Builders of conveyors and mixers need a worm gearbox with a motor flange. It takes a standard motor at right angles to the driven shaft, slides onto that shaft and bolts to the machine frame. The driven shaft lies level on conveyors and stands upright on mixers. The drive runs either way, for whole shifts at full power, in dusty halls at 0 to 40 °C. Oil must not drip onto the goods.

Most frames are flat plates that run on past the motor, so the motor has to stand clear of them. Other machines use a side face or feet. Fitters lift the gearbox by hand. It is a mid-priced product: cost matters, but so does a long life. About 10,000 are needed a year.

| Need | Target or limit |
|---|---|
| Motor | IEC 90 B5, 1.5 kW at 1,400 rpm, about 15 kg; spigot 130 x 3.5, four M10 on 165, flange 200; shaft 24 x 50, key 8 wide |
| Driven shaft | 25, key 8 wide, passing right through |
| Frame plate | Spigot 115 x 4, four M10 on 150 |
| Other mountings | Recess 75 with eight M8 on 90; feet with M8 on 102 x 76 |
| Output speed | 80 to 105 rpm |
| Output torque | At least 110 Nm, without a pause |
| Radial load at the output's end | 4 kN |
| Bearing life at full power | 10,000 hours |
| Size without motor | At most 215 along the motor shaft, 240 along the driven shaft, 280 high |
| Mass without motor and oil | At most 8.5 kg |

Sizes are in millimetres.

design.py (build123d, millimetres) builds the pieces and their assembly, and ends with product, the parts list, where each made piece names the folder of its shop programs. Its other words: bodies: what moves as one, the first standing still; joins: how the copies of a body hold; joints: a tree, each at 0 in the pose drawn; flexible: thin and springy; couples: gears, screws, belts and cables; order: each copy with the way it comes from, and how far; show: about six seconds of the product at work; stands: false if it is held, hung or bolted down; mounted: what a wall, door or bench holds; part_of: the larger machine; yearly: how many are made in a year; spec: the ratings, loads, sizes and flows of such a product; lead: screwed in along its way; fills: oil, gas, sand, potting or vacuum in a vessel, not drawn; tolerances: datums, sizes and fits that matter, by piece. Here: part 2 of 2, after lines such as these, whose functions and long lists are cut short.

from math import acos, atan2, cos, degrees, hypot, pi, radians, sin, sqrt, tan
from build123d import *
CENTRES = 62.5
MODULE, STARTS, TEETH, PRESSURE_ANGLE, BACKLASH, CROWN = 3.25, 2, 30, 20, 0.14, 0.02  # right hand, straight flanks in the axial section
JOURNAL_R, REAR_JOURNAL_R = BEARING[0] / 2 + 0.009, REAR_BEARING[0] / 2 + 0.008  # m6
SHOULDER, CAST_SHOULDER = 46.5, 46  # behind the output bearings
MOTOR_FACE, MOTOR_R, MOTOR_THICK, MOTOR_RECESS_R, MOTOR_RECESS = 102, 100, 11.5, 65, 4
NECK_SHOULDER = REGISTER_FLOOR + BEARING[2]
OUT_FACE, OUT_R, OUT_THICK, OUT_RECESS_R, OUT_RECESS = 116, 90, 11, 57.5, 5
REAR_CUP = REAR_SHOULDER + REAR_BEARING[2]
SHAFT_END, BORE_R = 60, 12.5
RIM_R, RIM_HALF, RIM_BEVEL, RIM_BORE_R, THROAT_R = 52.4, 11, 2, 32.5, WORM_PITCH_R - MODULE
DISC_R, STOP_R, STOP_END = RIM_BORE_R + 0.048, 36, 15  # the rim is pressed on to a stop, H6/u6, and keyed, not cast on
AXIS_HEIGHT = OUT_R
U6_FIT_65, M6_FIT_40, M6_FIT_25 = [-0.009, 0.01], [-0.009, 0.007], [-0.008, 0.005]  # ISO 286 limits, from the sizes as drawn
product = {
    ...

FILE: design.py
    "tolerances": {
        "Wheel rim": {"features": [{"at": [-RIM_BORE_R, 0, 0], "size": "H6", "ra": 0.8}]},
        "Output shaft": {"features": [{"at": [-DISC_R, 0, 0], "size": U6_FIT_65, "ra": 0.4},
                                      *[{"at": [JOURNAL_R, 0, side * SHOULDER], "size": M6_FIT_40} for side in (-1, 1)]]},
        "Worm shaft": {"features": [{"at": [JOURNAL_R, 0, NECK_SHOULDER], "size": M6_FIT_40}, {"at": [REAR_JOURNAL_R, 0, 1 - REAR_CUP], "size": M6_FIT_25}]},
    },
    "show": [{"move": {"input": 180 * TEETH / STARTS}, "seconds": 6, "steady": True}],
    "fills": [{"in": "Housing-1", "of": "synthetic oil", "litres": 0.44}],  # up to the level plug
    "stands": False,
    "mounted": ["Output flange-1"],
    "part_of": "conveyor or mixer drive",
    "spec": {
        "mates": [["Motor flange-1", "IEC 90 B5 input"], ["Worm shaft-1", "keyed hub 24"], ["Output shaft-1", "keyed hub 25"],
                  ["Output flange-1", "PCD 150"], ["Side cover-1", "PCD 90"]],
        "work": [{"drive": "input", "by": "motor", "out": "output", "travel": 360 * STARTS / TEETH, "newtons": 125000, "rated": 10230}],
        "loads": [{"joint": "output", "newton_metres": 125},  # an IEC 90L motor, 1.5 kW at 1400 rpm
                  {"on": "Output shaft-1", "newtons": 4770, "way": [0, 0, -1], "at": [0, -SHAFT_END, AXIS_HEIGHT]},
                  {"on": "Motor flange-1", "newtons": 150, "way": [0, 0, -1], "at": [-MOTOR_FACE - 130, 0, AXIS_HEIGHT + CENTRES]}],  # the motor's weight
        "size": [MOTOR_FACE + OUT_R, OUT_FACE + MOTOR_R, AXIS_HEIGHT + CENTRES + MOTOR_R],
    },
}
